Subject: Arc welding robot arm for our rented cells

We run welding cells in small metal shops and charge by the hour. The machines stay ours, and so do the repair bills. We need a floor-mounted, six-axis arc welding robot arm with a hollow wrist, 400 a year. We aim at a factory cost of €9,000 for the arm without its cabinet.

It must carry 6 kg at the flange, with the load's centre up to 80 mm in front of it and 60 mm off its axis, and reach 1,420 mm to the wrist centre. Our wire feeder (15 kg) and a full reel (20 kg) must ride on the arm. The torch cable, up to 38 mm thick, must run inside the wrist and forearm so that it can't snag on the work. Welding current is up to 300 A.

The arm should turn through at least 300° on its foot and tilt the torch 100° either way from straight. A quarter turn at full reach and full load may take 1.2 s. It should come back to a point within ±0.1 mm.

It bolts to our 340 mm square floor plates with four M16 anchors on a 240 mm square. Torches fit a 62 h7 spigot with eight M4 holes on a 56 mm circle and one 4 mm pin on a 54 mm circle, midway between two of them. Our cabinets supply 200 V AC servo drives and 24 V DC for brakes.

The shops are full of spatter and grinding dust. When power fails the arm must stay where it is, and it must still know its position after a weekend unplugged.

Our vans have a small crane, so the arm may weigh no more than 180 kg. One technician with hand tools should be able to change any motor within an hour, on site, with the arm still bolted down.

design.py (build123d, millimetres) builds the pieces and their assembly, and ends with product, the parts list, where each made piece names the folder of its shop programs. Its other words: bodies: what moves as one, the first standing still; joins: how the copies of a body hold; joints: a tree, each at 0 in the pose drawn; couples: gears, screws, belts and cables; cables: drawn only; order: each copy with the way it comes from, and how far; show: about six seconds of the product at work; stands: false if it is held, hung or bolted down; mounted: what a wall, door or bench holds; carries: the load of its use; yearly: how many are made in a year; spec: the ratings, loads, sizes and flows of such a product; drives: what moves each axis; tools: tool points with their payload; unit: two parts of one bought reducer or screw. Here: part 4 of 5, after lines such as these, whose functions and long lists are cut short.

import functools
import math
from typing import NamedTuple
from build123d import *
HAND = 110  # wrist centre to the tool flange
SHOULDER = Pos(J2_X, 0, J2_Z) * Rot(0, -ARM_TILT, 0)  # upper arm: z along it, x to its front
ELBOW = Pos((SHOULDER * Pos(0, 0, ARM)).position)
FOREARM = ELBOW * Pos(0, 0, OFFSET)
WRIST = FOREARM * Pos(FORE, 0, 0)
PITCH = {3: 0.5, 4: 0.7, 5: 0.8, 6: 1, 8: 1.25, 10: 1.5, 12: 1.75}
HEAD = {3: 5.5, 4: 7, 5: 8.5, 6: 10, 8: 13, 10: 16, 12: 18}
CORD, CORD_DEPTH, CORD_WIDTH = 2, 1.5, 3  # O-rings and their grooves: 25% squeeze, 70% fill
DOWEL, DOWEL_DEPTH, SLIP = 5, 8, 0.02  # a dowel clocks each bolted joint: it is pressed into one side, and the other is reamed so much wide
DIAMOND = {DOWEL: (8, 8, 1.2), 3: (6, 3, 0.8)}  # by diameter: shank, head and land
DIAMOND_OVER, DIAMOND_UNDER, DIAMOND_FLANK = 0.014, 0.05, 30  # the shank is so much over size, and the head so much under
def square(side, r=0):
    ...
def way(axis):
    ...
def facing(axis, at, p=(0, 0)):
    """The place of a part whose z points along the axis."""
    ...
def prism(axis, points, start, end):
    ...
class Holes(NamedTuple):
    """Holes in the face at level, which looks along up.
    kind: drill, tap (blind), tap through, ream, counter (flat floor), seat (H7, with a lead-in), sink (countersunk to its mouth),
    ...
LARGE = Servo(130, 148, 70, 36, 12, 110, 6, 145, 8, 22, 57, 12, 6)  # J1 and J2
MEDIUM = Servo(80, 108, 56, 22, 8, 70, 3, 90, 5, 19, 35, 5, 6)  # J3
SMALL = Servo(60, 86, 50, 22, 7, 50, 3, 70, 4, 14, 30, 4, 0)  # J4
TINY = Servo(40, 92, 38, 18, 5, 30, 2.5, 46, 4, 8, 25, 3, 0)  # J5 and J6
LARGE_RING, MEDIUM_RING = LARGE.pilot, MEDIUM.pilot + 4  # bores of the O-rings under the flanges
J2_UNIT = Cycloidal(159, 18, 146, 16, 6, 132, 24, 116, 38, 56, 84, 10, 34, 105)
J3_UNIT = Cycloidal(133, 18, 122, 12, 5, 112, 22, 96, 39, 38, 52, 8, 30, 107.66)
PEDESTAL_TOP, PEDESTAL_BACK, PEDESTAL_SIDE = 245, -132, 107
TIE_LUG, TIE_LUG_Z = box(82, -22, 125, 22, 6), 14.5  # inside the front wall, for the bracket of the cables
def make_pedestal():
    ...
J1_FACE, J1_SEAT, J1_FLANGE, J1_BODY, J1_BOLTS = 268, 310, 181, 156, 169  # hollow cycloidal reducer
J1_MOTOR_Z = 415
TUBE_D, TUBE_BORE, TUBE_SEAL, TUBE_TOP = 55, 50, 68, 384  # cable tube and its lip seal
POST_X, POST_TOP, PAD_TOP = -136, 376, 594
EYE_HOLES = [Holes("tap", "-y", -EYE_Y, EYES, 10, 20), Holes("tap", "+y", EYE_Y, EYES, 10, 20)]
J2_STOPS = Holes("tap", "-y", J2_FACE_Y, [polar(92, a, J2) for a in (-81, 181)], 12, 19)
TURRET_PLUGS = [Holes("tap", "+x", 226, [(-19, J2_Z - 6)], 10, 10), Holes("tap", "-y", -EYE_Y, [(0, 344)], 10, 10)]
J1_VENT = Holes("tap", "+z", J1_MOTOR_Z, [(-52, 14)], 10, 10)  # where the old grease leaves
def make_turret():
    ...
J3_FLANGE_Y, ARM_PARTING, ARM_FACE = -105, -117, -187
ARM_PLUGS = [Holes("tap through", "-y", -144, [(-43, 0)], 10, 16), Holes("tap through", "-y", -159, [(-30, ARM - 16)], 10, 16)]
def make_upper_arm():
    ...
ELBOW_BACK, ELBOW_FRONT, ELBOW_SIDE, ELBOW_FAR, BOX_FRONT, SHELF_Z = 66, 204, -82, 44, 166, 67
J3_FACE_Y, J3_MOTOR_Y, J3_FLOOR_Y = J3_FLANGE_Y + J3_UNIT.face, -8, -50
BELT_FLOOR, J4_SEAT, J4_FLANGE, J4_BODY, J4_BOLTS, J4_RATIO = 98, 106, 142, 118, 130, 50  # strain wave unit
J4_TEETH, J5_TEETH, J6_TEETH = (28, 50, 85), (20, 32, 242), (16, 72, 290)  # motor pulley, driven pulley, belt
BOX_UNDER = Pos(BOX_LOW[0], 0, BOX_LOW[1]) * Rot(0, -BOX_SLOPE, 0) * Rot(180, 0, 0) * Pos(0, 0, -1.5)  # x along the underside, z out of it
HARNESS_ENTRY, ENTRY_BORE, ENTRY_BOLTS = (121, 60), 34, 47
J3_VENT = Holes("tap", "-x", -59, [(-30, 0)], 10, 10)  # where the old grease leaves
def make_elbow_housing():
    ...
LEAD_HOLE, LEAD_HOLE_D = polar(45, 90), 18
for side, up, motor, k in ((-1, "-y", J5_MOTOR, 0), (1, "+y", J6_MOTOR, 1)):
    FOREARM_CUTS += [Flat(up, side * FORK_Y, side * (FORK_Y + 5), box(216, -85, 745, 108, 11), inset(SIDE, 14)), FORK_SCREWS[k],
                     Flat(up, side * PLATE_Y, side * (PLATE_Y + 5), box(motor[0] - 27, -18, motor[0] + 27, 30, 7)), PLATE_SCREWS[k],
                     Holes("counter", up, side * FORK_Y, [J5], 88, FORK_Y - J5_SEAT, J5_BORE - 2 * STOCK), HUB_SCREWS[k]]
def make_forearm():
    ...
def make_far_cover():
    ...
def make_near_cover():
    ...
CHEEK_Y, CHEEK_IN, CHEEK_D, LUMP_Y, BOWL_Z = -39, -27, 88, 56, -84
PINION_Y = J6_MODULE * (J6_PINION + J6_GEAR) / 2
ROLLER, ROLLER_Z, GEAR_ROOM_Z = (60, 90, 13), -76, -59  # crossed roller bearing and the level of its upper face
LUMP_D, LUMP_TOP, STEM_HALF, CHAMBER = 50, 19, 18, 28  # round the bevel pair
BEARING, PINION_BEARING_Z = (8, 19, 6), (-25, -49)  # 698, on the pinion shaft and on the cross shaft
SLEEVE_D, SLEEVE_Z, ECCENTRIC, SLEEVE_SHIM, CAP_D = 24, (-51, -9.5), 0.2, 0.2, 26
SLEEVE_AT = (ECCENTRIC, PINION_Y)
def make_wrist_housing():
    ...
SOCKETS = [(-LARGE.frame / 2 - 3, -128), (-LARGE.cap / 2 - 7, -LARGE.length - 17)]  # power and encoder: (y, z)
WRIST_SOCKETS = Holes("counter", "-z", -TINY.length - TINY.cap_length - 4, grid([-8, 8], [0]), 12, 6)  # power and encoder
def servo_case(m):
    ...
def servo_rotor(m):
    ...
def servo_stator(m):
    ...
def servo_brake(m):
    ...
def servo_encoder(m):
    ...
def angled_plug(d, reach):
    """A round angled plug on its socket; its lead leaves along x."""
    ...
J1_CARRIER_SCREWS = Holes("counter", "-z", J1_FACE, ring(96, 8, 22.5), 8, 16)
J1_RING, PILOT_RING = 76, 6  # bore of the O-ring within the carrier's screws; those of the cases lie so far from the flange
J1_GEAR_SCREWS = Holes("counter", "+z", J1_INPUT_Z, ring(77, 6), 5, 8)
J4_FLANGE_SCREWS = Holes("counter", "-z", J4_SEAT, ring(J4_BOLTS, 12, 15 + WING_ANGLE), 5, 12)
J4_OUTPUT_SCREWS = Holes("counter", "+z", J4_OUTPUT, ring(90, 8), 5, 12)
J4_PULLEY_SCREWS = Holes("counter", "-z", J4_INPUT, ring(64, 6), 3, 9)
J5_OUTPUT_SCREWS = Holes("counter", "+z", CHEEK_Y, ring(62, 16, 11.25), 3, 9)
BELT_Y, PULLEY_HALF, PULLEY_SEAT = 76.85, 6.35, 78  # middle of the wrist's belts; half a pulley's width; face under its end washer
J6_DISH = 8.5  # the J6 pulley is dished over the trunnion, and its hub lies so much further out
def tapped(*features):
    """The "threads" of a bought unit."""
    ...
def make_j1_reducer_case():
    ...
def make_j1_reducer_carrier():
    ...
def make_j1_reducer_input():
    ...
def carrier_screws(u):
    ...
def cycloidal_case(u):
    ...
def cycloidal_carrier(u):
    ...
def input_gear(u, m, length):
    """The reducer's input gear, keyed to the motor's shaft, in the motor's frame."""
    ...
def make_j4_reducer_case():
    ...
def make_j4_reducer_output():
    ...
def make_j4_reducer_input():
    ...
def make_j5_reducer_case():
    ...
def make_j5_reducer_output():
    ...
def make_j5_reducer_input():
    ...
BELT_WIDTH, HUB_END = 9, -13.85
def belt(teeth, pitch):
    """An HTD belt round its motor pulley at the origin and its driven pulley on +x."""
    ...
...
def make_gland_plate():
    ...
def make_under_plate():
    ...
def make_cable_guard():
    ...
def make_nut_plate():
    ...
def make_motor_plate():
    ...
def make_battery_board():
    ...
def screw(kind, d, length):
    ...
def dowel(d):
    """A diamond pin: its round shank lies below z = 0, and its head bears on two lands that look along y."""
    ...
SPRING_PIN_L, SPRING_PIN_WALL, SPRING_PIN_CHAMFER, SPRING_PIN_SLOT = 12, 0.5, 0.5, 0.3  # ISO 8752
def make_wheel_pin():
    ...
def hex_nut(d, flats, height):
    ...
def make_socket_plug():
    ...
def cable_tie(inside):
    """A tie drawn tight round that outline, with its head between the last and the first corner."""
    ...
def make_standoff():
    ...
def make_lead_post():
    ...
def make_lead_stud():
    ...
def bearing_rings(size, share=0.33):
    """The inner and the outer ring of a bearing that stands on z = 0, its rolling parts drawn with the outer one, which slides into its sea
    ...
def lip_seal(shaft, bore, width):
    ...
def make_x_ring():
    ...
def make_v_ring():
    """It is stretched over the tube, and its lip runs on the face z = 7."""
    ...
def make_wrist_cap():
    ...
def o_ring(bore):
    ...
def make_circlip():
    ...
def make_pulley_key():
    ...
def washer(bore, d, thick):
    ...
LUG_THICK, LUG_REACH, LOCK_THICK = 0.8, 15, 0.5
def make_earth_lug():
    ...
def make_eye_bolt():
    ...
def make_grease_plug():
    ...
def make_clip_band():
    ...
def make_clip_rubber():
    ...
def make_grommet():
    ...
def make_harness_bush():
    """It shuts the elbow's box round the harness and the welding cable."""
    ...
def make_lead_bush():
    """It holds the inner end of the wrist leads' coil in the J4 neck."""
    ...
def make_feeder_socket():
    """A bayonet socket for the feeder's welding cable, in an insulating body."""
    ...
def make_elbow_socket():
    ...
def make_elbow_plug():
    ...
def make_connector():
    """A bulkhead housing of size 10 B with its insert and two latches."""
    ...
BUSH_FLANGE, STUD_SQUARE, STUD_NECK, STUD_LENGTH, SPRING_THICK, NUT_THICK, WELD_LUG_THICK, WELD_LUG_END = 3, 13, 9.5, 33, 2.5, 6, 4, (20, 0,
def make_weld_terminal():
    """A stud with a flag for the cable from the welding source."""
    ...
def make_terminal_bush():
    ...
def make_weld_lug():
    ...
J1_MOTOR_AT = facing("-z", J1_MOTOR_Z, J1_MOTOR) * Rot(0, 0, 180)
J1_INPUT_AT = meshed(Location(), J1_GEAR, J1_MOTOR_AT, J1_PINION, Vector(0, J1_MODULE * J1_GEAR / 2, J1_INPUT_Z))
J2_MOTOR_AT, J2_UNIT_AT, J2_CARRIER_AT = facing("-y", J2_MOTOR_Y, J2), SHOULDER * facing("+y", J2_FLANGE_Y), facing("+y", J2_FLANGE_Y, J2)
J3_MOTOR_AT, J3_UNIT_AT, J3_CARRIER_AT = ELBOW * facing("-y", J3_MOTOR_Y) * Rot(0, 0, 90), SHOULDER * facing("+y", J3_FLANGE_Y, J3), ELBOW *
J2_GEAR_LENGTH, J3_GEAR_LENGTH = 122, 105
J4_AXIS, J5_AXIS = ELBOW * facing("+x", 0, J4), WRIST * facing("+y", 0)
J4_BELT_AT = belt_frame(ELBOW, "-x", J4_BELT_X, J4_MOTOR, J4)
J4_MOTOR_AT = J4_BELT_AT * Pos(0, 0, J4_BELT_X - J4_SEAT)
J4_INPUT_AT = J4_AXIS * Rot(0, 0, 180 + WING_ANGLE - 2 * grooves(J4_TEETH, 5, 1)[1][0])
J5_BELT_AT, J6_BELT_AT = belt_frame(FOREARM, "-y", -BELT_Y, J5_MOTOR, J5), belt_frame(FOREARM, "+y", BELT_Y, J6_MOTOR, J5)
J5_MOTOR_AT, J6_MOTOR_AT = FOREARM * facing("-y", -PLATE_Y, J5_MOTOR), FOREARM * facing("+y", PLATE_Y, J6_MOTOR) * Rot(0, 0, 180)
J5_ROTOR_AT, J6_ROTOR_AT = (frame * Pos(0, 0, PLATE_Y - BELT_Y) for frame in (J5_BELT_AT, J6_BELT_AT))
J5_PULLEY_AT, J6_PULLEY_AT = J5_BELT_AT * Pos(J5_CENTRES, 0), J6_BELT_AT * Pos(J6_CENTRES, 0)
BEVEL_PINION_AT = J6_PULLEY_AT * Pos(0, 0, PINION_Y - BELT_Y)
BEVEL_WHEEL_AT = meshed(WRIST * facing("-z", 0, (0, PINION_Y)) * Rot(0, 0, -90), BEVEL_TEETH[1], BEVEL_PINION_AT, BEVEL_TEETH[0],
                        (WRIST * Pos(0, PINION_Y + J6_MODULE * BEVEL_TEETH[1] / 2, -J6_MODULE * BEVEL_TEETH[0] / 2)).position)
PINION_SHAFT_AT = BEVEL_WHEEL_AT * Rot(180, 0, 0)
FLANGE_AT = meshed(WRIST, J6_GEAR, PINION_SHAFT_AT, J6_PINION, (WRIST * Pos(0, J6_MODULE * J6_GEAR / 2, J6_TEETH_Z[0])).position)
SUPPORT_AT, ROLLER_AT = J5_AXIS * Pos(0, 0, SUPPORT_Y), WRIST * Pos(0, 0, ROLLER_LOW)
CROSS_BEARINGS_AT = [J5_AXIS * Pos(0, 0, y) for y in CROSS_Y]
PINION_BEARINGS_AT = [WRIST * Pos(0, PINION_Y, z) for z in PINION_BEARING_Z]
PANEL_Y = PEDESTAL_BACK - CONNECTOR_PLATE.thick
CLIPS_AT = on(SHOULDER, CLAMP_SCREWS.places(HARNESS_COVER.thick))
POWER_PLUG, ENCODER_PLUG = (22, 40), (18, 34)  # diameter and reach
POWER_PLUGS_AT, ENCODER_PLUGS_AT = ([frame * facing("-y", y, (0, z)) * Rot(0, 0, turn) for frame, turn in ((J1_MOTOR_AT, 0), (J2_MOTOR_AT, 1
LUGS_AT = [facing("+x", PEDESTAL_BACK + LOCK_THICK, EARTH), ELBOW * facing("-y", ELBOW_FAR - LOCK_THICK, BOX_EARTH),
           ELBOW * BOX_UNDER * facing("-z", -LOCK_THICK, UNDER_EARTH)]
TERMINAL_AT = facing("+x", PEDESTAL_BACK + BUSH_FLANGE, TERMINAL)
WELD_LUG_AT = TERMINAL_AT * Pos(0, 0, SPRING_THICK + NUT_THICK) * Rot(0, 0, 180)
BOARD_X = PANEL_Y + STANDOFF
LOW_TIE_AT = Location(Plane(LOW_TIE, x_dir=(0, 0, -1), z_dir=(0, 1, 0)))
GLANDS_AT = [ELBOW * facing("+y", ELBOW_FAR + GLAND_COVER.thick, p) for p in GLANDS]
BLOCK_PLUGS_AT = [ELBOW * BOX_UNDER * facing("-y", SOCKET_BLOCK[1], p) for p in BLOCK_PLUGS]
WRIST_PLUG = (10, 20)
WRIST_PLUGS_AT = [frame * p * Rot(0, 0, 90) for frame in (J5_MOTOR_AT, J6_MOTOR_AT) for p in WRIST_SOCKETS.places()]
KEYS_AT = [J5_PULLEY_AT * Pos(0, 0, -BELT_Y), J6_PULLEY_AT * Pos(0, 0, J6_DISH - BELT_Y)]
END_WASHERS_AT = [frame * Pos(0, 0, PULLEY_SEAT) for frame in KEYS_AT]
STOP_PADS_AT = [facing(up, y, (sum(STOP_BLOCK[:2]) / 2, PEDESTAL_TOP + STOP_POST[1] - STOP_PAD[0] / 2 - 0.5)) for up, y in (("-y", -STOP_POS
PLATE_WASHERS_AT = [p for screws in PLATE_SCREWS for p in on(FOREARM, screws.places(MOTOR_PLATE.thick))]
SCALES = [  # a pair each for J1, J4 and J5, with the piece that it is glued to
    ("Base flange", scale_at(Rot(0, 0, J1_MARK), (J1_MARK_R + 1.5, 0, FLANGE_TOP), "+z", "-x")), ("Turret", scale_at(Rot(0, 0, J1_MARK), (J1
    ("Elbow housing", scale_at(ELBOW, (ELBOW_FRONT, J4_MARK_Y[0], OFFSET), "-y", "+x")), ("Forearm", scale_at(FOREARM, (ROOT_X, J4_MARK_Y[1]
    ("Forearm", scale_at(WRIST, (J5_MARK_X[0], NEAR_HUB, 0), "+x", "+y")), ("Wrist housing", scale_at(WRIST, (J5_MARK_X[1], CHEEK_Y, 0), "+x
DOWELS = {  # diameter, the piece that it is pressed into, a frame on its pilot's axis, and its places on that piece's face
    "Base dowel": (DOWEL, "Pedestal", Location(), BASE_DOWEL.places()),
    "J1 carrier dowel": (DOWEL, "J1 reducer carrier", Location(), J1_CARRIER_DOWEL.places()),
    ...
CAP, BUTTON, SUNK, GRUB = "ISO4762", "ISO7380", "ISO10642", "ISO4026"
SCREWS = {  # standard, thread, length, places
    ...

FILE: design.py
    "Flange screw": (CAP, 3, 35, [FLANGE_AT * facing("-z", -HAND + FLANGE_SINK, p) for p in FLANGE_JOINT])}


def fitted(name):
    *size, places = SCREWS[name]
    return [p * screw(*size) for p in places]


def pinned(name):
    d, _, pilot, places = DOWELS[name]
    centres_seen = [(p.inverse() * pilot).position for p in places]
    return [p * Rot(0, 0, math.degrees(math.atan2(c.Y, c.X))) * dowel(d) for p, c in zip(places, centres_seen)]


if __name__ == "__main__":
    large, small, tiny, medium = ([part(m) for part in (servo_case, servo_rotor, servo_stator, servo_brake, servo_encoder)] for m in (LARGE, SMALL, TINY, MEDIUM))
    journal, support, roller = (bearing_rings(size) for size in (BEARING, SUPPORT, ROLLER))
    motor_plate, eye, plug, bush, post = make_motor_plate(), make_eye_bolt(), make_grease_plug(), make_terminal_bush(), make_standoff()
    assembly = Compound(children=[
        make_pedestal(),  # Pedestal-1
        facing("-y", -PEDESTAL_SIDE) * make_rating_plate(),  # Rating plate-1
        facing("+x", PANEL_Y) * make_connector_plate(),  # Connector plate-1
        *fitted("Panel screw"),  # Panel screw
        facing("-x", PANEL_Y, PLUG) * make_connector(),  # Connector-1
        *fitted("Connector screw"),  # Connector screw
        *[facing(up, x, TERMINAL) * bush for up, x in (("-x", PANEL_Y), ("+x", PEDESTAL_BACK))],  # Terminal bush
        facing("-x", PANEL_Y - BUSH_FLANGE, TERMINAL) * Rot(0, 0, 180) * make_weld_terminal(),  # Weld terminal-1
        WELD_LUG_AT * make_weld_lug(),  # Weld lug-1
        TERMINAL_AT * washer(13, 24, SPRING_THICK),  # Terminal washer-1
        *[TERMINAL_AT * Pos(0, 0, SPRING_THICK + z) * hex_nut(12, 18, NUT_THICK) for z in (0, NUT_THICK + WELD_LUG_THICK)],  # Terminal nut
        facing("+x", PANEL_Y - HATCH.thick) * make_battery_hatch(),  # Battery hatch-1
        *fitted("Hatch screw"),  # Hatch screw
        *[facing("+x", PANEL_Y, p) * post for p in BOARD_SCREWS],  # Standoff
        facing("+x", BOARD_X, BOARD_AT) * make_battery_board(),  # Battery board-1
        *[p * make_earth_lug() for p in LUGS_AT],  # Earth lug
        *[p * Pos(0, 0, -LOCK_THICK) * washer(4.3, 8, LOCK_THICK) for p in LUGS_AT],  # Earth lock washer
        *[p * Pos(0, 0, LUG_THICK) * hex_nut(4, 7, 3.2) for p in LUGS_AT],  # Earth nut
        *fitted("Earth screw"),  # Earth screw
        *fitted("Board screw"),  # Board screw
        Pos(0, 0, PEDESTAL_TOP) * make_stop_block(),  # Stop block-1
        *fitted("Stop block screw"),  # Stop block screw
        *[p * prism("z", square(STOP_PAD[0], 2), 0, STOP_PAD[1]) for p in STOP_PADS_AT],  # Stop pad
        make_base_flange(),  # Base flange-1
        *fitted("Base screw"),  # Base screw
        *pinned("Base dowel"),  # Base dowel
        *[p * make_zero_scale() for _, p in SCALES],  # Zero scale
        make_cable_tube(),  # Cable tube-1
        make_tube_guard(),  # Tube guard-1
        Pos(0, 0, FLANGE_LOW + CORD / 4) * o_ring(TUBE_D),  # Tube O-ring-1
        *fitted("Tube screw"),  # Tube screw
        Pos(0, 0, TIE_LUG_Z - BASE_BRACKET.thick) * make_base_bracket(),  # Base bracket-1
        *fitted("Base bracket screw"),  # Base bracket screw
        LOW_TIE_AT * cable_tie(LOW_BUNDLE),  # Base cable tie-1

        make_turret(),  # Turret-1
        make_j1_reducer_case(),  # J1 reducer case-1
        make_j1_reducer_carrier(),  # J1 reducer carrier-1
        J1_INPUT_AT * make_j1_reducer_input(),  # J1 reducer input-1
        facing("-z", J1_FACE + CORD / 4) * o_ring(J1_RING),  # J1 carrier O-ring-1
        Pos(0, 0, J1_SEAT + PILOT_RING) * o_ring(J1_BODY - 2 * CORD_DEPTH),  # J1 case O-ring-1
        *fitted("J1 carrier screw"),  # J1 carrier screw
        *pinned("J1 carrier dowel"),  # J1 carrier dowel
        *fitted("J1 case screw"),  # J1 case screw
        *pinned("J1 case dowel"),  # J1 case dowel
        J1_INPUT_AT * make_centre_gear(),  # Centre gear-1
        *fitted("Centre gear screw"),  # Centre gear screw
        facing("-z", TUBE_TOP) * lip_seal(TUBE_D, TUBE_SEAL, 8),  # Tube seal-1
        *[p * large[0] for p in (J1_MOTOR_AT, J2_MOTOR_AT)],  # Large motor
        *[p * large[1] for p in (J1_MOTOR_AT, J2_MOTOR_AT)],  # Large motor rotor
        *[p * large[2] for p in (J1_MOTOR_AT, J2_MOTOR_AT)],  # Large motor stator
        *[p * large[3] for p in (J1_MOTOR_AT, J2_MOTOR_AT)],  # Large motor brake
        *[p * large[4] for p in (J1_MOTOR_AT, J2_MOTOR_AT)],  # Large motor encoder
        *[p * Pos(0, 0, CORD / 4) * o_ring(LARGE_RING) for p in (J1_MOTOR_AT, J2_MOTOR_AT)],  # Large motor O-ring
        *[p * angled_plug(*POWER_PLUG) for p in POWER_PLUGS_AT],  # Power plug
        *[p * angled_plug(*ENCODER_PLUG) for p in ENCODER_PLUGS_AT],  # Encoder plug
        J1_MOTOR_AT * make_j1_pinion(),  # J1 pinion-1
        J1_MOTOR_AT * Pos(0, 0, PINION_END) * make_pinion_washer(),  # Pinion washer-1
        *fitted("J1 pinion screw"),  # J1 pinion screw
        *fitted("J1 motor screw"),  # J1 motor screw
        facing("+x", POST_X - DOG.thick) * make_stop_dog(),  # Stop dog-1
        *fitted("Dog screw"),  # Dog screw
        Pos(0, 0, J1_MOTOR_Z) * make_harness_bracket(),  # Harness bracket-1
        *fitted("Bracket screw"),  # Bracket screw
        facing("-y", TIE_Y) * cable_tie(TOP_BUNDLE),  # Turret cable tie-1
        Pos(0, 0, LEAD_TIE[1]) * cable_tie(LEAD_BUNDLE),  # Lead cable tie-1
        Pos(0, 0, PAD_TOP) * make_zero_plate(),  # Zero plate-1
        *fitted("Zero plate screw"),  # Zero plate screw
        *fitted("J2 stop screw"),  # J2 stop screw
        *[p * washer(HEAD[12] - 0.4, STOP_SLEEVE, 12) for p in J2_STOPS.places()],  # Stop sleeve
        *[p * Rot(0, 0, 90) * eye for h in EYE_HOLES for p in h.places()],  # Eye bolt
        *[h.places()[0] * plug for h in (TURRET_PLUGS[1], J1_VENT)],  # J1 grease plug
        TURRET_PLUGS[0].places()[0] * plug,  # J2 grease plug-1

        SHOULDER * make_upper_arm(),  # Upper arm-1
        J2_UNIT_AT * cycloidal_case(J2_UNIT),  # J2 reducer case-1
        J2_CARRIER_AT * cycloidal_carrier(J2_UNIT),  # J2 reducer carrier-1
        J2_MOTOR_AT * input_gear(J2_UNIT, LARGE, J2_GEAR_LENGTH),  # J2 input gear-1
        J2_CARRIER_AT * Pos(0, 0, J2_UNIT.face - CORD / 4) * o_ring(J2_UNIT.carrier - 12),  # J2 carrier O-ring-1
        J2_UNIT_AT * Pos(0, 0, -PILOT_RING) * o_ring(J2_UNIT.body - 2 * CORD_DEPTH),  # J2 case O-ring-1
        *fitted("J2 carrier screw"),  # J2 carrier screw
        *pinned("J2 carrier dowel"),  # J2 carrier dowel
        *fitted("J2 case screw"),  # J2 case screw
        *pinned("J2 case dowel"),  # J2 case dowel
        *fitted("J2 gear screw"),  # J2 gear screw
        *fitted("J2 motor screw"),  # J2 motor screw
        *[SHOULDER * p * plug for h in ARM_PLUGS for p in h.places()],  # Arm grease plug
        SHOULDER * facing("-y", ARM_FACE) * make_harness_cover(),  # Harness cover-1
        *fitted("Harness screw"),  # Harness screw
        *[p * make_clip_band() for p in CLIPS_AT],  # Clip band
        *[p * make_clip_rubber() for p in CLIPS_AT],  # Clip liner
        *fitted("Clip screw"),  # Clip screw

        ELBOW * make_elbow_housing(),  # Elbow housing-1
        J3_UNIT_AT * cycloidal_case(J3_UNIT),  # J3 reducer case-1
        J3_CARRIER_AT * cycloidal_carrier(J3_UNIT),  # J3 reducer carrier-1
        J3_MOTOR_AT * input_gear(J3_UNIT, MEDIUM, J3_GEAR_LENGTH),  # J3 input gear-1
        J3_CARRIER_AT * Pos(0, 0, J3_UNIT.face - CORD / 4) * o_ring(J3_UNIT.carrier - 12),  # J3 carrier O-ring-1
        J3_UNIT_AT * Pos(0, 0, -PILOT_RING) * o_ring(J3_UNIT.body - 2 * CORD_DEPTH),  # J3 case O-ring-1
        ELBOW * J3_VENT.places()[0] * make_socket_plug(),  # J3 grease plug-1
        J3_MOTOR_AT * medium[0],  # J3 motor-1

        J3_MOTOR_AT * medium[1],  # J3 motor rotor-1
        J3_MOTOR_AT * medium[2],  # J3 motor stator-1
        J3_MOTOR_AT * medium[3],  # J3 motor brake-1
        J3_MOTOR_AT * medium[4],  # J3 motor encoder-1
        J3_MOTOR_AT * Pos(0, 0, CORD / 4) * o_ring(MEDIUM_RING),  # J3 motor O-ring-1
        *fitted("J3 case screw"),  # J3 case screw
        ELBOW * facing("+y", J3_FLOOR_Y) * make_j3_pressure_ring(),  # J3 pressure ring-1
        *pinned("J3 case dowel"),  # J3 case dowel
        *fitted("J3 carrier screw"),  # J3 carrier screw
        *pinned("J3 carrier dowel"),  # J3 carrier dowel
        *fitted("J3 gear screw"),  # J3 gear screw
        *fitted("J3 motor screw"),  # J3 motor screw
        *fitted("J3 stop screw"),  # J3 stop screw
        ELBOW * facing("+x", ELBOW_BACK - REAR_PLATE.thick) * make_rear_plate(),  # Rear plate-1
        *fitted("Rear plate screw"),  # Rear plate screw
        ELBOW * facing("-y", ELBOW_SIDE) * make_side_plate(),  # Side plate-1
        *fitted("Side plate screw"),  # Side plate screw
        ELBOW * facing("+y", ELBOW_SIDE - SIDE_COVER.thick, LEAD_POST) * make_lead_stud(),  # Lead stud-1
        ELBOW * facing("+y", ELBOW_SIDE, LEAD_POST) * make_lead_post(),  # Lead post-1
        ELBOW * facing("+y", COIL_TIE_Y, LEAD_POST) * Rot(0, 0, 180) * cable_tie(COIL_BUNDLE),  # Coil cable tie-1
        ELBOW * facing("-y", ELBOW_FAR + GLAND_COVER.thick) * make_gland_plate(),  # Gland plate-1
        *fitted("Gland plate screw"),  # Gland plate screw
        *[p * make_grommet() for p in GLANDS_AT[:2]],  # Grommet
        GLANDS_AT[2] * Rot(0, 0, -90) * make_feeder_socket(),  # Feeder socket-1
        ELBOW * facing("-y", ELBOW_FAR, GLANDS[2]) * Rot(0, 0, 30) * hex_nut(20, 24, 4),  # Feeder socket nut-1
        ELBOW * BOX_UNDER * make_under_plate(),  # Under plate-1
        *fitted("Under plate screw"),  # Under plate screw
        ELBOW * BOX_UNDER * make_elbow_socket(),  # Elbow socket-1
        *[p * make_elbow_plug() for p in BLOCK_PLUGS_AT],  # Elbow plug
        *fitted("Socket screw"),  # Socket screw
        ELBOW * facing("-x", BOX_FRONT + GUARD.thick) * Rot(0, 0, 180) * make_cable_guard(),  # Cable guard-1
        *fitted("Guard screw"),  # Guard screw
        ELBOW * facing("-y", ELBOW_SIDE, HARNESS_ENTRY) * make_harness_flange(),  # Harness flange-1
        ELBOW * facing("-y", ELBOW_SIDE, HARNESS_ENTRY) * make_harness_bush(),  # Harness bush-1
        *fitted("Harness flange screw"),  # Harness flange screw

        J4_MOTOR_AT * small[0],  # J4 motor-1
        J4_MOTOR_AT * small[1],  # J4 motor rotor-1
        J4_MOTOR_AT * small[2],  # J4 motor stator-1
        J4_MOTOR_AT * small[3],  # J4 motor brake-1
        J4_MOTOR_AT * small[4],  # J4 motor encoder-1
        J4_MOTOR_AT * Pos(0, 0, J4_SEAT - BELT_FLOOR) * make_nut_plate(),  # Nut plate-1
        *fitted("J4 motor screw"),  # J4 motor screw
        J4_BELT_AT * pulley(J4_TEETH, 5, 0, SMALL.shaft, 26, HUB_END),  # J4 motor pulley-1
        *fitted("J4 set screw"),  # J4 set screw
        J4_BELT_AT * belt(J4_TEETH, 5),  # J4 belt-1
        J4_INPUT_AT * make_j4_pulley(),  # J4 pulley-1
        *fitted("J4 pulley screw"),  # J4 pulley screw
        J4_AXIS * make_j4_reducer_case(),  # J4 reducer case-1
        J4_AXIS * make_j4_reducer_output(),  # J4 reducer output-1
        J4_INPUT_AT * make_j4_reducer_input(),  # J4 reducer input-1
        *fitted("J4 case screw"),  # J4 case screw
        *pinned("J4 case dowel"),  # J4 case dowel
        J4_AXIS * make_j4_neck(),  # J4 neck-1
        J4_AXIS * Pos(0, 0, X_RING_X) * make_x_ring(),  # Neck seal-1
        J4_AXIS * Pos(*LEAD_HOLE, SPOOL[1] + 1) * make_lead_bush(),  # Lead bush-1
        *fitted("J4 output screw"),  # J4 output screw
        *pinned("J4 output dowel"),  # J4 output dowel
        J4_AXIS * make_guide_tube(),  # Guide tube-1
        J4_AXIS * Pos(0, 0, ELBOW_BACK - REAR_PLATE.thick - 7) * make_v_ring(),  # Guide seal-1
        *fitted("Neck screw"),  # Neck screw
        *pinned("Neck dowel"),  # Neck dowel

        FOREARM * make_forearm(),  # Forearm-1
        FOREARM * make_near_cover(),  # Near cover-1
        *fitted("Near cover screw"),  # Near cover screw
        FOREARM * make_far_cover(),  # Far cover-1
        *fitted("Far cover screw"),  # Far cover screw
        *[p * tiny[0] for p in (J5_MOTOR_AT, J6_MOTOR_AT)],  # Wrist motor
        *[p * tiny[1] for p in (J5_ROTOR_AT, J6_ROTOR_AT)],  # Wrist motor rotor
        *[p * tiny[2] for p in (J5_MOTOR_AT, J6_MOTOR_AT)],  # Wrist motor stator
        *[p * tiny[3] for p in (J5_MOTOR_AT, J6_MOTOR_AT)],  # Wrist motor brake
        *[p * tiny[4] for p in (J5_MOTOR_AT, J6_MOTOR_AT)],  # Wrist motor encoder
        *[p * angled_plug(*WRIST_PLUG) for p in WRIST_PLUGS_AT],  # Wrist plug
        *[p * motor_plate for p in (J5_MOTOR_AT, J6_MOTOR_AT)],  # Motor plate
        *fitted("J5 motor screw"),  # J5 motor screw
        *fitted("J6 motor screw"),  # J6 motor screw
        *[p * washer(4.3, 9, 0.8) for p in PLATE_WASHERS_AT],  # Motor plate washer
        *fitted("Motor plate screw"),  # Motor plate screw
        J5_BELT_AT * pulley(J5_TEETH, 3, 0, TINY.shaft, 14, HUB_END),  # J5 motor pulley-1
        *fitted("J5 set screw"),  # J5 set screw
        J5_BELT_AT * belt(J5_TEETH, 3),  # J5 belt-1
        J5_PULLEY_AT * pulley(J5_TEETH, 3, 1, 8, 14, -PULLEY_HALF),  # J5 pulley-1
        J6_BELT_AT * pulley(J6_TEETH, 3, 0, TINY.shaft, 14, HUB_END),  # J6 motor pulley-1
        *fitted("J6 set screw"),  # J6 set screw
        J6_BELT_AT * belt(J6_TEETH, 3),  # J6 belt-1
        J6_PULLEY_AT * make_j6_pulley(),  # J6 pulley-1
        *[p * make_pulley_key() for p in KEYS_AT],  # Pulley key
        *[p * washer(3.2, 12, 1) for p in END_WASHERS_AT],  # Pulley washer
        *fitted("Pulley screw"),  # Pulley screw
        J5_AXIS * make_j5_reducer_case(),  # J5 reducer case-1
        J5_AXIS * make_j5_reducer_output(),  # J5 reducer output-1
        KEYS_AT[0] * make_j5_reducer_input(),  # J5 reducer input-1
        *fitted("J5 case screw"),  # J5 case screw
        J5_AXIS * make_bearing_ring(),  # Bearing ring-1
        *fitted("Bearing ring screw"),  # Bearing ring screw
        SUPPORT_AT * support[0],  # Support bearing inner-1
        SUPPORT_AT * support[1],  # Support bearing outer-1

        WRIST * make_wrist_housing(),  # Wrist housing-1
        *fitted("Cheek screw"),  # Cheek screw
        *pinned("J5 dowel"),  # J5 dowel
        J5_AXIS * make_trunnion(),  # Trunnion-1
        J5_AXIS * Pos(0, 0, LUMP_Y) * make_trunnion_shim(),  # Trunnion shim-1
        *fitted("Trunnion screw"),  # Trunnion screw
        *[p * journal[0] for p in CROSS_BEARINGS_AT],  # Cross bearing inner
        *[p * journal[1] for p in CROSS_BEARINGS_AT],  # Cross bearing outer
        CROSS_BEARINGS_AT[0] * Pos(0, 0, BEARING[2]) * washer(8.1, 11, CROSS_Y[1] - CROSS_Y[0] - BEARING[2]),  # Cross spacer-1
        BEVEL_PINION_AT * make_bevel_pinion(),  # Bevel pinion-1
        BEVEL_WHEEL_AT * make_bevel_wheel(),  # Bevel wheel-1
        PINION_SHAFT_AT * facing("+x", SPRING_PIN_L / 2, (0, WHEEL_PIN_Z)) * Rot(0, 0, 90) * make_wheel_pin(),  # Wheel pin-1
        PINION_SHAFT_AT * make_pinion_shaft(),  # Pinion shaft-1
        PINION_SHAFT_AT * make_bearing_spacer(),  # Bearing spacer-1
        *[p * journal[0] for p in PINION_BEARINGS_AT],  # Pinion bearing inner
        *[p * journal[1] for p in PINION_BEARINGS_AT],  # Pinion bearing outer
        WRIST * Pos(0, PINION_Y, CIRCLIP_Z) * make_circlip(),  # Circlip-1
        WRIST * Pos(0, PINION_Y) * make_pinion_sleeve(),  # Pinion sleeve-1
        WRIST * Pos(*SLEEVE_AT, SLEEVE_Z[0] - SLEEVE_SHIM) * washer(17.1, SLEEVE_D - 0.1, SLEEVE_SHIM),  # Sleeve shim-1
        *fitted("Sleeve screw"),  # Sleeve screw
        WRIST * Pos(*SLEEVE_AT, LUMP_TOP) * make_wrist_cap(),  # Wrist cap-1
        WRIST * facing("-z", GEAR_ROOM_Z + 5) * lip_seal(50, 58, 4),  # Gear seal-1
        FLANGE_AT * make_hollow_gear(),  # Hollow gear-1
        ROLLER_AT * roller[0],  # Roller bearing inner-1
        ROLLER_AT * roller[1],  # Roller bearing outer-1
        FLANGE_AT * make_tool_flange(),  # Tool flange-1
        *fitted("Flange screw"),  # Flange screw
        WRIST * make_wrist_cover(),  # Wrist cover-1
        ROLLER_AT * Pos(0, 0, -8) * lip_seal(68, 82, 7),  # Flange seal-1
        *fitted("Wrist cover screw"),  # Wrist cover screw
    ])


# ---------------------------------------------------------------- product
GREY, BLACK, LIME, MOTOR_GREY = "#8e9092 paint", "#1c1c1c paint", "#a6d11c paint", "#3f4248 paint"
IRON, DUCTILE, ALLOY, ALUMINIUM, SHEET_STEEL = "cast iron", "ductile iron", "aluminium A356", "aluminium 6061-T6", "steel DC01"
MADE = {
    "Pedestal": (IRON, BLACK), "Rating plate": ("stainless steel 304", "stainless steel"), "Connector plate": ("mild steel S235", BLACK),
    "Battery board": ("FR4", "green plastic"),
    "Stop block": ("steel C45", "blackened steel"), "Base flange": ("steel C45", "blackened steel"), "Cable tube": ("steel C45", "steel"),
    "Turret": (DUCTILE, BLACK), "Centre gear": ("alloy steel 42CrMo4", "steel"), "J1 pinion": ("alloy steel 42CrMo4", "steel"),
    "Pinion washer": ("structural steel S355", "steel"),
    "Stop dog": ("structural steel S355", BLACK), "Harness bracket": ("mild steel S235", BLACK), "Base bracket": (SHEET_STEEL, "zinc steel"),
    "Zero plate": (SHEET_STEEL, BLACK),
    "Upper arm": (DUCTILE, GREY), "Harness cover": ("mild steel S235", BLACK),
    "Elbow housing": (ALLOY, GREY), "Rear plate": (SHEET_STEEL, BLACK), "Side plate": (SHEET_STEEL, BLACK), "Gland plate": (SHEET_STEEL, GREY),
    "Under plate": (SHEET_STEEL, BLACK),
    "Cable guard": (SHEET_STEEL, BLACK), "Harness flange": ("acetal (POM)", "black plastic"), "Nut plate": ("mild steel S235", "zinc steel"),
    "J4 pulley": (ALUMINIUM, "aluminium"), "J4 neck": ("aluminium 7075-T6", "aluminium"), "Guide tube": ("acetal (POM)", "black plastic"),
    "Forearm": (ALLOY, GREY), "Near cover": (ALLOY, LIME), "Far cover": (ALLOY, LIME), "Motor plate": ("mild steel S235", "zinc steel"),
    "Bearing ring": ("steel C45", "blackened steel"),
    "Wrist housing": (ALLOY, GREY), "Trunnion": ("steel C45", "steel"), "Pinion shaft": ("alloy steel 42CrMo4", "steel"),
    "Bearing spacer": ("free-cutting steel 11SMnPb30", "steel"),
    "Hollow gear": ("alloy steel 42CrMo4", "steel"), "Tool flange": ("steel C45", "blackened steel"), "Wrist cover": ("steel C45", "blackened steel"),
    "Battery hatch": ("mild steel S235", BLACK), "Zero scale": ("stainless steel 304", "stainless steel"), "Tube guard": ("acetal (POM)", "black plastic"),
    "J3 pressure ring": ("structural steel S355", "steel"), "Trunnion shim": ("stainless steel 304", "stainless steel"), "Pinion sleeve": ("steel C45", "steel")}


def bought(name, material, finish, grams, threads=()):
    return {"bought": name, "material": material, "finish": finish, "grams": grams, **({"threads": threads} if threads else {})}


def thread(male, d, start, end, pitch=None):
    return {"male": male, "d": d, "pitch": pitch or PITCH[d], "from": start, "to": end}


def motor(name, rating, m, *grams):
    speed = "2000 rpm rated and 3000 at most" if m is LARGE else "3000 rpm rated and 6000 at most"
    seal = "shaft oil seal, " if m in (LARGE, MEDIUM) else ""  # these shafts stand in the grease of J1 to J3
    sold = f"AC servo motor {rating}, 200 V, {speed}, with {seal}24 V brake, absolute encoder and thermal protector"
    sockets = tapped(*[Holes("tap", "-y", y, [(0, z)], 12, 6) for y, z in SOCKETS if m is LARGE], *[WRIST_SOCKETS] * (m is TINY))
    shaft_hole = tapped(Holes("tap", "+z", m.shaft_length, [(0, 0)], 6, 18)) if m.key else ()
    parts = (("", "aluminium", MOTOR_GREY, sockets), (" rotor", "steel", "steel", shaft_hole), (" stator", "copper", "copper", ()), (" brake", "steel", "zinc steel", ()),
             (" encoder", "plastic", "black plastic", ()))
    return {name + part: bought(sold, material, finish, g, threads) for (part, material, finish, threads), g in zip(parts, grams)}


def unit(name, sold, *parts):
    """The steel parts of one bought unit: (part, grams, its tapped holes)."""
    return {f"{name} {part}": bought(sold, "steel", "blackened steel", grams, tapped(*holes)) for part, grams, *holes in parts}


def diamond_pin(d):
    shank, head, land = DIAMOND[d]
    sold = f"diamond dowel pin, hardened and ground, press-fit shank {d} +{DIAMOND_OVER} x {shank}, head {d - DIAMOND_UNDER:g} x {head} with lands of {land}"
    return bought(sold, "steel", "ground steel", 2 if d == DOWEL else 0.45)


def motor_pulley(name, m):
    return bought(name, "aluminium", "aluminium", 15 if m is TINY else 60, [thread(False, 3, [m.shaft / 2, 0, HUB_END + 3.75], [m.shaft - 1, 0, HUB_END + 3.75])])


J2_SOLD = "cycloidal reducer 159 mm, 105:1, 412 Nm at 15 rpm and 570 Nm at 5 rpm, 1029 Nm peak, with input gear"
J3_SOLD = "cycloidal reducer 133 mm, 107.66:1, 245 Nm, with input gear"
BLOCK_SOLD = "connector block with eight keyed and latching plugs of 8 poles, 250 V 10 A"
PLUG_THREAD = [thread(True, 12, [0, 0, 0], [0, 0, -6])]
GREASE_PLUG = bought("screw plug M10 with sealing ring", "steel", "#e0c010 paint", 6, [thread(True, 10, [0, 0, 0], [0, 0, -7])])
BRIGHT = ("Base screw", "Stop block screw", "Connector screw", "Zero plate screw", "J2 stop screw", "J3 stop screw", "J2 case screw", "J3 case screw")
BOUGHT = {
    **{name: {"bought": f"{kind} M{d}x{length}", "finish": "zinc steel" if kind in (BUTTON, SUNK) or name in BRIGHT else "blackened steel"}
       for name, (kind, d, length, _) in SCREWS.items()},
    **{name: diamond_pin(d) for name, (d, *_) in DOWELS.items()},
    **motor("Large motor", "1.5 kW, 7.2 Nm, 130 frame", LARGE, 2400, 1900, 3400, 1200, 100),
    **motor("J3 motor", "750 W, 2.4 Nm, 80 frame", MEDIUM, 900, 600, 1100, 600, 60),
    **motor("J4 motor", "200 W, 0.64 Nm, 60 frame", SMALL, 420, 280, 450, 300, 50), **motor("Wrist motor", "100 W, 0.32 Nm, 40 frame", TINY, 230, 125, 130, 95, 15),
    **unit("J1 reducer", "hollow cycloidal reducer 181 mm, 36.57:1, 265 Nm", ("case", 3500), ("carrier", 4200, J1_CARRIER_SCREWS), ("input", 600, J1_GEAR_SCREWS)),
    **unit("J2 reducer", J2_SOLD, ("case", 2000), ("carrier", 4300, carrier_screws(J2_UNIT))), **unit("J2 input", J2_SOLD, ("gear", 350)),
    **unit("J3 reducer", J3_SOLD, ("case", 1400), ("carrier", 2400, carrier_screws(J3_UNIT))), **unit("J3 input", J3_SOLD, ("gear", 260)),
    **unit("J4 reducer", "hollow strain wave reducer 142 mm, 50:1, with crossed roller bearing", ("case", 1700, J4_FLANGE_SCREWS), ("output", 750, J4_OUTPUT_SCREWS),
           ("input", 650, J4_PULLEY_SCREWS)),
    **unit("J5 reducer", "flat strain wave reducer 86 mm, 50:1, with crossed roller bearing", ("case", 300), ("output", 250, J5_OUTPUT_SCREWS),
           ("input", 60, Holes("tap", "+z", PULLEY_SEAT - 0.5, [(0, 0)], 3, 8.5))),
    "Bevel pinion": bought("hardened bevel pinion, module 0.8, 15 teeth, on a keyed shank of 8", "steel", "steel", 16,
                           tapped(Holes("tap", "+z", PULLEY_SEAT + J6_DISH - 0.5 - PINION_Y, [(0, 0)], 3, 8.5))),
    "Bevel wheel": bought("hardened bevel wheel, module 0.8, 30 teeth, bore 8 with a pin hole, lapped with its pinion", "steel", "steel", 16),
    "Wheel pin": {**bought("slotted spring pin ISO 8752 2.5 x 12, heavy duty, 4.38 kN", "spring steel", "oiled spring steel", 0.274), "flexible": True},
    "Sleeve shim": bought("shim ring DIN 988 17 x 24 x 0.2", "steel", "steel", 0.35),
    "Wrist cap": bought("sealing cap 26 x 4, nbr", "rubber", "black rubber", 2),
    "Neck seal": bought("X-ring AS 568-256, 145.64 x 3.53, nbr", "rubber", "black rubber", 5.5),
    "Guide seal": bought("V-ring VA-55, nbr", "rubber", "black rubber", 4),
    "Stop pad": bought("buffer pad 20 x 20 x 5, polyurethane of 92 Shore A", "rubber", "black rubber", 2.4),
    "Stop sleeve": bought("buffer sleeve 17.6 x 26 x 12, polyurethane of 92 Shore A", "rubber", "black rubber", 4),
    **{f"{axis} belt": bought(f"timing belt HTD {pitch}M, {BELT_WIDTH} wide, {teeth[2] * pitch} long", "rubber", "black rubber", 18)
       for axis, teeth, pitch in (("J4", J4_TEETH, 5), ("J5", J5_TEETH, 3), ("J6", J6_TEETH, 3))},
    "J4 motor pulley": motor_pulley("timing pulley HTD 5M, 28 teeth, bore 14", SMALL), "J5 motor pulley": motor_pulley("timing pulley HTD 3M, 20 teeth, bore 8", TINY),
    "J6 motor pulley": motor_pulley("timing pulley HTD 3M, 16 teeth, bore 8", TINY),
    "J5 pulley": bought("timing pulley HTD 3M, 32 teeth, keyed bore 8", "aluminium", "aluminium", 20),
    "J6 pulley": bought("dished timing pulley HTD 3M, 72 teeth, keyed bore 8", "aluminium", "aluminium", 65),
    # the seals of the bearings on the J5 axis keep the fork's dust and the bevels' grease out of the belt room
    **{f"{name} bearing {part}": bought(f"ball bearing {number}-2RS, with two contact seals", "bearing steel", "steel", g)
       for name, number, grams in (("Support", 6805, (7, 15)), ("Cross", 698, (2, 5.3))) for part, g in zip(("inner", "outer"), grams)},
    **{f"Pinion bearing {part}": {"bought": "BEARING 698"} for part in ("inner", "outer")},
    **{f"Roller bearing {part}": bought("crossed roller ring CRB 6013, 60 x 90 x 13", "bearing steel", "ground steel", grams)
       for part, grams in (("inner", 127), ("outer", 173))},
    **{f"{name} seal": bought(f"rotary shaft seal {size}, nbr", "rubber", "black rubber", grams)
       for name, size, grams in (("Tube", "55 x 68 x 8", 20), ("Gear", "50 x 58 x 4", 6), ("Flange", "68 x 82 x 7", 22))},
    **{f"{name} O-ring": {"bought": f"ORING {bore}x{CORD}"}
       for name, bore in (("J1 carrier", J1_RING), ("J2 carrier", J2_UNIT.carrier - 12), ("J3 carrier", J3_UNIT.carrier - 12), ("Large motor", LARGE_RING),
                          ("J3 motor", MEDIUM_RING), ("Tube", TUBE_D),
                          *[(f"J{k + 1} case", round(d - 2 * CORD_DEPTH)) for k, d in enumerate((J1_BODY, J2_UNIT.body, J3_UNIT.body))])},
    "Circlip": {**bought("bore circlip DIN 472 19 x 1, groove 20 x 1.1", "spring steel", "blackened spring steel", 0.8), "flexible": True},
    "Motor plate washer": {"bought": "ISO7089 M4"}, "Pulley washer": bought("penny washer M3, 12 x 1", "steel", "zinc steel", 0.8),
    "Pulley key": bought("key DIN 6885 A 2 x 2 x 6", "steel", "steel", 0.17),
    "Cross spacer": bought("spacer sleeve 8.1 x 11 x 12, ground", "steel", "steel", 4.1),
    "Terminal nut": bought("thin nut DIN 439 M12, brass", "brass", "brass", 8.5, [thread(False, 12, [0, 0, 0], [0, 0, NUT_THICK])]),
    "Earth nut": {"bought": "ISO4032 M4"},
    "Terminal washer": bought("conical spring washer for M12, 13 x 24 x 2.5, pressed flat", "spring steel", "zinc steel", 6.3),
    "Terminal bush": bought("insulating bush for a square neck of 13, square spigot 19, flange 32 x 3", "phenolic laminate", "brown plastic", 3.1),
    "Weld lug": bought("tubular cable lug, angled 90 degrees, 50 mm2, M12", "copper", "tin", 42),
    "Feeder socket nut": bought("brass lock nut M20 x 1.5", "brass", "zinc steel", 6, [thread(False, 20, [0, 0, 0], [0, 0, 4], 1.5)]),
    "Lead stud": {"bought": "STUD M4x10"},
    "Lead post": bought("hexagon spacer M4 x 50", "brass", "zinc steel", 16, [thread(False, 4, [0, 0, 0], [0, 0, 12])]),
    **{f"{name} cable tie": bought("cable tie 200 x 4.8, cut short", "nylon PA66", "black plastic", 1.1) for name in ("Base", "Turret", "Lead", "Coil")},
    "Earth lug": bought("ring terminal DIN 46234 4 - 2.5", "copper", "tin", 1.2),
    "Earth lock washer": bought("serrated lock washer DIN 6798 A 4.3", "spring steel", "zinc steel", 0.14),
    "Standoff": bought("male-female hexagon standoff M3 x 10 + 3", "brass", "brass", 2,
                       [thread(True, 3, [0, 0, 0], [0, 0, -3]), thread(False, 3, [0, 0, STANDOFF], [0, 0, STANDOFF - 6])]),
    "Connector": bought("heavy-duty connector, bulkhead housing 10 B with two latches, 20 poles 500 V 16 A and 42 poles 5 A", "aluminium", "zinc steel", 270),
    "Weld terminal": bought("flag terminal on an M12 stud with a square neck, 350 A", "brass", "zinc steel", 80, [thread(True, 12, [0, 0, -STUD_NECK], [0, 0, -STUD_LENGTH])]),
    "Power plug": bought("angled circular plug, 6 poles, 25 A, motor and brake", "zinc", "zinc steel", 90, PLUG_THREAD),
    "Encoder plug": bought("angled circular plug, 7 poles, encoder", "zinc", "zinc steel", 50, PLUG_THREAD),
    "Wrist plug": bought("angled circular plug M12: coded M, 5 poles and earth, 630 V 8 A, on a motor; coded A, 8 poles, 30 V 2 A, on an encoder",
                         "zinc", "zinc steel", 16, PLUG_THREAD),
    "Elbow socket": bought(BLOCK_SOLD, "nylon PA66", "black plastic", 25, tapped(Holes("tap", "+z", 0, BLOCK_SCREWS, 3, 8))),
    "Elbow plug": bought(BLOCK_SOLD, "nylon PA66", "black plastic", 2.5),
    "Feeder socket": bought("insulated and keyed panel socket for a welding cable of 50 mm2, 400 A", "brass", "zinc steel", 55,
                            [thread(True, 20, [0, 0, -1.8], [0, 0, -10], 1.5)]),
    "Harness bush": bought("slit sealing insert for cables of 18 and 12.5, 35.5 x 8, nbr", "rubber", "black rubber", 6.1),
    "Lead bush": bought("slit sealing insert for four leads of 5, 19.2 x 9, nbr", "rubber", "black rubber", 2.3),
    "Grommet": bought("slit rubber grommet for two leads of 4.5, 16 mm hole, 2 mm panel", "rubber", "black rubber", 1.6),
    "Eye bolt": bought("eye bolt DIN580 M10, 230 kg, steel C15E, zinc-plated", "forged steel C15E", "zinc steel", 93, [thread(True, 10, [0, 0, 0], [0, 0, -17])]),
    "J1 grease plug": {**GREASE_PLUG, "finish": "blackened steel"}, "J2 grease plug": GREASE_PLUG, "Arm grease plug": GREASE_PLUG,
    "J3 grease plug": bought("hexagon socket plug M10 x 8, with thread sealant", "steel", "zinc steel", 4, [thread(True, 10, [0, 0, 0], [0, 0, -8])]),
    "Clip band": bought("P-clip 18 mm, band 12 wide, rubber-lined steel", "zinc steel", "zinc steel", 7.3),
    "Clip liner": bought("P-clip 18 mm, band 12 wide, rubber-lined steel", "rubber", "black rubber", 1.9)}
COUNTS = {"Standoff": 4, "Eye bolt": 4, "J1 grease plug": 2, "Arm grease plug": 2, "Clip band": 3, "Clip liner": 3, "Grommet": 2, "Stop pad": 2, "Stop sleeve": 2,
          "Wrist plug": 4, "Elbow plug": 8, **{name: len(s[3]) for name, s in {**SCREWS, **DOWELS}.items()}}


def copies(*names):
    """All copies of each name; a name with its number stands for that copy."""
    return [c for n in names for c in ([n] if n.rpartition("-")[2].isdigit() else [f"{n}-{k + 1}" for k in range(COUNTS.get(n, 1))])]


def stator_side(name, k=1):
    return [f"{name}{part}-{k}" for part in ("", " stator", " brake", " encoder")]


def whole_motor(name, k=1):
    return [*stator_side(name, k), f"{name} rotor-{k}"]


def rings(name, k=1):
    return [f"{name} bearing {part}-{k}" for part in ("inner", "outer")]


def put(side, travel, *names):
    """A step of the order: these come from that side."""
    return {"put": [c for n in names for c in ([n] if n[0] == "@" else copies(n))], "from": list(way(side) if isinstance(side, str) else side), "travel": travel}


def screwed(name, *numbers):
    """A step for the screws of that name, which come along their axis."""
    _, _, length, places = SCREWS[name]
    return put(Plane(places[numbers[0] - 1 if numbers else 0]).z_dir, length + 1, *([f"{name}-{k}" for k in numbers] or [name]))


def dowelled(name):
    d, _, _, places = DOWELS[name]
    return put(Plane(places[0]).z_dir, DIAMOND[d][0] + 2, name)


def scaled(*numbers):
    return [put(Plane(SCALES[k - 1][1]).z_dir, 2, f"Zero scale-{k}") for k in numbers]


def bent_way(copy, *moves):
    return {"put": [copy], "path": [list(move) for move in moves]}


def group(name, first, *steps):
    return {"group": name, "steps": [{"put": copies(*first)}, *steps]}


def hinge(name, parent, frame, axis, limits=None, body=None):
    return {"name": name, "type": "hinge", "on": parent, "moves": body or name, "at": list(frame.position), "axis": list(way(axis)),
            **({"range": limits} if limits else {})}


def earth_steps(k, inside):
    return [screwed("Earth screw", k), *[put(inside, 10, f"Earth {part}-{k}") for part in ("lock washer", "lug", "nut")]]


def wrist_motor_steps(axis, k, out, back):
    first = 3 * k - 2
    return [group(f"{axis} motor", whole_motor("Wrist motor", k), put(out, 30, f"Motor plate-{k}"), screwed(f"{axis} motor screw"), put(out, 30, f"{axis} motor pulley"),
                  screwed(f"{axis} set screw")),
            put(out, 140, f"@{axis} motor"), put(out, 30, *[f"Motor plate washer-{first + n}" for n in range(3)]), screwed("Motor plate screw", *range(first, first + 3)),
            put(back, 30, f"Wrist plug-{2 * k - 1}", f"Wrist plug-{2 * k}")]


def wrist_belt_steps(axis, k, out):
    return [bent_way(f"Pulley key-{k}", Plane(KEYS_AT[k - 1]).x_dir * 4, way(out) * 20), {"put": copies(f"{axis} belt"), "in_place": "threaded"},
            put(out, 20, f"{axis} pulley"), put(out, 15, f"Pulley washer-{k}"), screwed("Pulley screw", k)]


def tied(name):
    return {"put": copies(f"{name} cable tie"), "in_place": "tied"}


BODIES = {
    "base": copies("Pedestal"),

    "turret": copies("Turret", "Turret cable tie", "J1 case O-ring", "J1 reducer case", "J1 case screw", "Tube seal", *stator_side("Large motor", 1),
                     *stator_side("Large motor", 2), "Large motor O-ring-1",
                     "Large motor O-ring-2",
                     "Power plug-1", "Power plug-2", "Encoder plug-1", "Encoder plug-2", "J1 motor screw", "J2 motor screw", "Stop dog", "Dog screw", "Harness bracket",
                     "Bracket screw", "Zero plate",
                     "Zero plate screw", "J2 stop screw", "Eye bolt", "J1 grease plug", "J2 grease plug", "J2 reducer carrier", "J2 carrier O-ring", "J2 carrier screw",
                     "Lead cable tie", "J1 case dowel", "J2 carrier dowel", "Stop sleeve", "Zero scale-2"),
    "J1 input": copies("J1 reducer input", "Centre gear", "Centre gear screw"),
    "J1 rotor": copies("Large motor rotor-1", "J1 pinion", "Pinion washer", "J1 pinion screw"),
    "J2 rotor": copies("Large motor rotor-2", "J2 input gear", "J2 gear screw"),
    "upper arm": copies("Upper arm", "J2 case O-ring", "J3 case O-ring", "J2 reducer case", "J2 case screw", "J3 reducer case", "J3 case screw", "Arm grease plug",
                        "Harness cover", "Harness screw",
                        "Clip band", "Clip liner", "Clip screw", "J2 case dowel", "J3 case dowel"),
    "elbow": copies("Elbow housing", "J3 reducer carrier", "J3 carrier O-ring", "J3 carrier screw", *stator_side("J3 motor"), "J3 motor O-ring", "J3 motor screw",
                    "J3 stop screw", *stator_side("J4 motor"),
                    "Nut plate", "J4 motor screw", "J4 belt", "J4 reducer case", "J4 case screw", "Rear plate", "Rear plate screw", "Side plate", "Side plate screw",
                    "Gland plate", "Gland plate screw",
                    *[f"Earth {part}-{k}" for part in ("lug", "lock washer", "screw", "nut") for k in (2, 3)],
                    "J3 grease plug", "Grommet", "Feeder socket", "Feeder socket nut", "Under plate", "Under plate screw", "Cable guard",
                    "Guard screw", "Harness flange", "Harness bush", "Harness flange screw", "J3 pressure ring", "J3 carrier dowel", "J4 case dowel", "Lead stud",
                    "Lead post", "Coil cable tie", "Elbow socket", "Elbow plug", "Socket screw", "Zero scale-3"),
    "J3 rotor": copies("J3 motor rotor", "J3 input gear", "J3 gear screw"),
    "J4 input": copies("J4 reducer input", "J4 pulley", "J4 pulley screw"),
    "J4 rotor": copies("J4 motor rotor", "J4 motor pulley", "J4 set screw"),
    "forearm": copies("Forearm", "J4 reducer output", "J4 neck", "J4 output screw", "Guide tube", "Neck screw", "Near cover", "Near cover screw", "Far cover",
                      "Far cover screw",
                      *stator_side("Wrist motor", 1), *stator_side("Wrist motor", 2), "Motor plate-1", "Motor plate-2", "J5 motor screw", "J6 motor screw",
                      *[f"Motor plate washer-{k + 1}" for k in range(6)],
                      "Motor plate screw", "J5 belt", "J6 belt", "J5 reducer case", "J5 case screw", "Bearing ring", "Bearing ring screw", "Support bearing outer",
                      "J4 output dowel", "Neck dowel", "Neck seal", "Guide seal", "Lead bush", "Wrist plug", "Zero scale-4", "Zero scale-5"),
    "J5 input": copies("J5 reducer input", "J5 pulley", "Pulley key-1", "Pulley washer-1", "Pulley screw-1"),
    "J5 rotor": copies("Wrist motor rotor-1", "J5 motor pulley", "J5 set screw"),
    "J6 rotor": copies("Wrist motor rotor-2", "J6 motor pulley", "J6 set screw"),
    "wrist": copies("Wrist housing", "J5 reducer output", "Cheek screw", "Trunnion", "Trunnion screw", "Support bearing inner", "Cross bearing outer-1",
                    "Cross bearing outer-2", "Pinion bearing outer-1",
                    "Pinion bearing outer-2", "Circlip", "Gear seal", "Roller bearing outer", "Wrist cover", "Flange seal", "Wrist cover screw", "J5 dowel", "Trunnion shim",
                    "Pinion sleeve", "Sleeve shim", "Sleeve screw", "Wrist cap", "Zero scale-6"),
    "cross shaft": copies("Bevel pinion", "Cross spacer", "Cross bearing inner-1", "Cross bearing inner-2", "J6 pulley", "Pulley key-2", "Pulley washer-2",
                          "Pulley screw-2"),
    "pinion shaft": copies("Pinion shaft", "Bevel wheel", "Wheel pin", "Bearing spacer", "Pinion bearing inner-1", "Pinion bearing inner-2"),
    "flange": copies("Tool flange", "Hollow gear", "Roller bearing inner", "Flange screw")}

# A belt is laid on while its motor stands slack; the motor is then drawn back in its slots and screwed tight: "threaded"
# A wrist belt is hung on its motor pulley first, and its driven pulley slides onto the shaft inside its loop, so that it passes no flange under tension.
# The wrist cover, the trunnion and the outer covers go on with liquid gasket, which isn't drawn
# The pedestal stands on an open trestle until its cables are tied. The wrist leads are wound on the neck before the forearm goes into the elbow.
ORDER = [
    {"put": copies("Pedestal")}, put("-y", 10, "Rating plate"), put("+z", 10, "Stop block"), screwed("Stop block screw"), put("-y", 5, "Stop pad-1"),
    put("+y", 5, "Stop pad-2"), dowelled("Base dowel"),
    group("J1 flange", ["Base flange"], put("-z", 5, "Tube O-ring"), put("-z", 160, "Cable tube"), screwed("Tube screw")),
    put("+z", 40, "@J1 flange"), screwed("Base screw"), *scaled(1),
    group("J1 reducer", ["J1 reducer case", "J1 reducer carrier", "J1 reducer input"], dowelled("J1 carrier dowel"), dowelled("J1 case dowel"), put("+z", 10, "Centre gear"),
          screwed("Centre gear screw"), put("-z", 5, "J1 carrier O-ring"), put("+z", 40, "J1 case O-ring")),
    group("turret", ["Turret"], put("+z", 45, "Tube seal"), put("-z", 100, "@J1 reducer"), screwed("J1 case screw"), *scaled(2)),
    put("+z", 150, "@turret"), screwed("J1 carrier screw"), put("+z", 35, "Tube guard"), put("-z", 20, "Base bracket"), screwed("Base bracket screw"), tied("Base"),
    group("panel", ["Connector plate"], put("-x", 20, "Connector"), screwed("Connector screw"), put("-x", 10, "Terminal bush-1"),
          put("+x", 10, "Terminal bush-2"), put("-x", 40, "Weld terminal"),
          *[put("+x", 30, name) for name in ("Terminal washer", "Terminal nut-1", "Weld lug", "Terminal nut-2")], *earth_steps(1, "+x")),
    put("-x", 55, "@panel"), screwed("Panel screw"),
    group("battery", ["Battery hatch"], put("+x", 10, "Standoff"), put("+x", 10, "Battery board"), screwed("Board screw")), put("-x", 40, "@battery"), screwed("Hatch screw"),
    put("-x", 10, "Stop dog"), screwed("Dog screw"), put("+z", 10, "Harness bracket"),
    screwed("Bracket screw"), screwed("J2 stop screw"), put("-y", 15, "Stop sleeve"),
    put("-y", 20, "Eye bolt-1", "Eye bolt-2", "J1 grease plug-1"), put("+z", 10, "J1 grease plug-2"), put("+y", 20, "Eye bolt-3", "Eye bolt-4"),
    put("+x", 12, "J2 grease plug"),
    *[group(f"{j} reducer", [f"{j} reducer case", f"{j} reducer carrier"], dowelled(f"{j} case dowel"), dowelled(f"{j} carrier dowel"), put("-y", 25, f"{j} case O-ring"),
            put("+y", 5, f"{j} carrier O-ring")) for j in ("J2", "J3")],
    group("upper arm", ["Upper arm"], put("+y", 30, "@J2 reducer"), screwed("J2 case screw"), put("+y", 30, "@J3 reducer"), screwed("J3 case screw"),
          put("-y", 15, "Arm grease plug")),
    put("-y", 25, "@upper arm"), screwed("J2 carrier screw"), put("+z", 10, "Zero plate"), screwed("Zero plate screw"),
    group("J2 motor", whole_motor("Large motor", 2), put("-y", 50, "J2 input gear"), screwed("J2 gear screw")),
    put("+y", 10, "Large motor O-ring-2"), put("+y", 130, "@J2 motor"), screwed("J2 motor screw"), put("-z", 8, "Power plug-2", "Encoder plug-2"),
    group("J1 motor", whole_motor("Large motor", 1), put("-z", 50, "J1 pinion"), put("-z", 10, "Pinion washer"), screwed("J1 pinion screw")),
    put("+z", 10, "Large motor O-ring-1"), put("+z", 100, "@J1 motor"), screwed("J1 motor screw"), put("-y", 8, "Power plug-1", "Encoder plug-1"),
    group("elbow", ["Elbow housing"], screwed("J3 stop screw"), put("-x", 10, "J3 grease plug"), *scaled(3)), put("+y", 20, "@elbow"), put("+y", 60, "J3 pressure ring"),
    screwed("J3 carrier screw"),
    group("J3 motor", whole_motor("J3 motor"), put("-y", 35, "J3 input gear"), screwed("J3 gear screw")),
    put("+y", 10, "J3 motor O-ring"), put("+y", 120, "@J3 motor"), screwed("J3 motor screw"),
    put("+x", 35, *whole_motor("J4 motor")), put("-x", 35, "Nut plate"), put("+x", 125, "J4 motor screw"), put("-x", 35, "J4 motor pulley"),
    bent_way("J4 set screw-1", Plane(J4_BELT_AT).x_dir * 20, (-40, 0, 0)),
    group("fork", ["Forearm"], dowelled("Neck dowel"), *scaled(4, 5)),
    group("neck", ["J4 neck"], dowelled("J4 output dowel")),
    group("forearm", ["J4 reducer case", "J4 reducer output", "J4 reducer input"], dowelled("J4 case dowel"), put("+x", 10, "@neck"),
          put("+x", 75, "J4 output screw"), put("+x", 15, "Lead bush"), put("+x", 15, "Neck seal"), put("+x", 160, "Guide tube"), put("+x", 15, "@fork"),
          put("-x", 115, "Neck screw")),
    put("+x", 160, "@forearm"), screwed("J4 case screw"), put("-x", 35, "J4 pulley"), screwed("J4 pulley screw"), {"put": copies("J4 belt"), "in_place": "threaded"},
    group("pinion", ["Pinion shaft"], put("+z", 50, *rings("Pinion", 2)), put("+z", 45, "Bearing spacer"), put("+z", 25, *rings("Pinion", 1)), put("-z", 70, "Pinion sleeve"),
          put("+z", 15, "Circlip"), put("+z", 15, "Bevel wheel"), put(Plane(PINION_SHAFT_AT).x_dir, 20, "Wheel pin")),
    group("output", ["Tool flange"], put("+z", 15, *rings("Roller")), put("+z", 10, "Hollow gear"), screwed("Flange screw")),
    group("wrist cover", ["Wrist cover"], put("+z", 20, "Flange seal")),
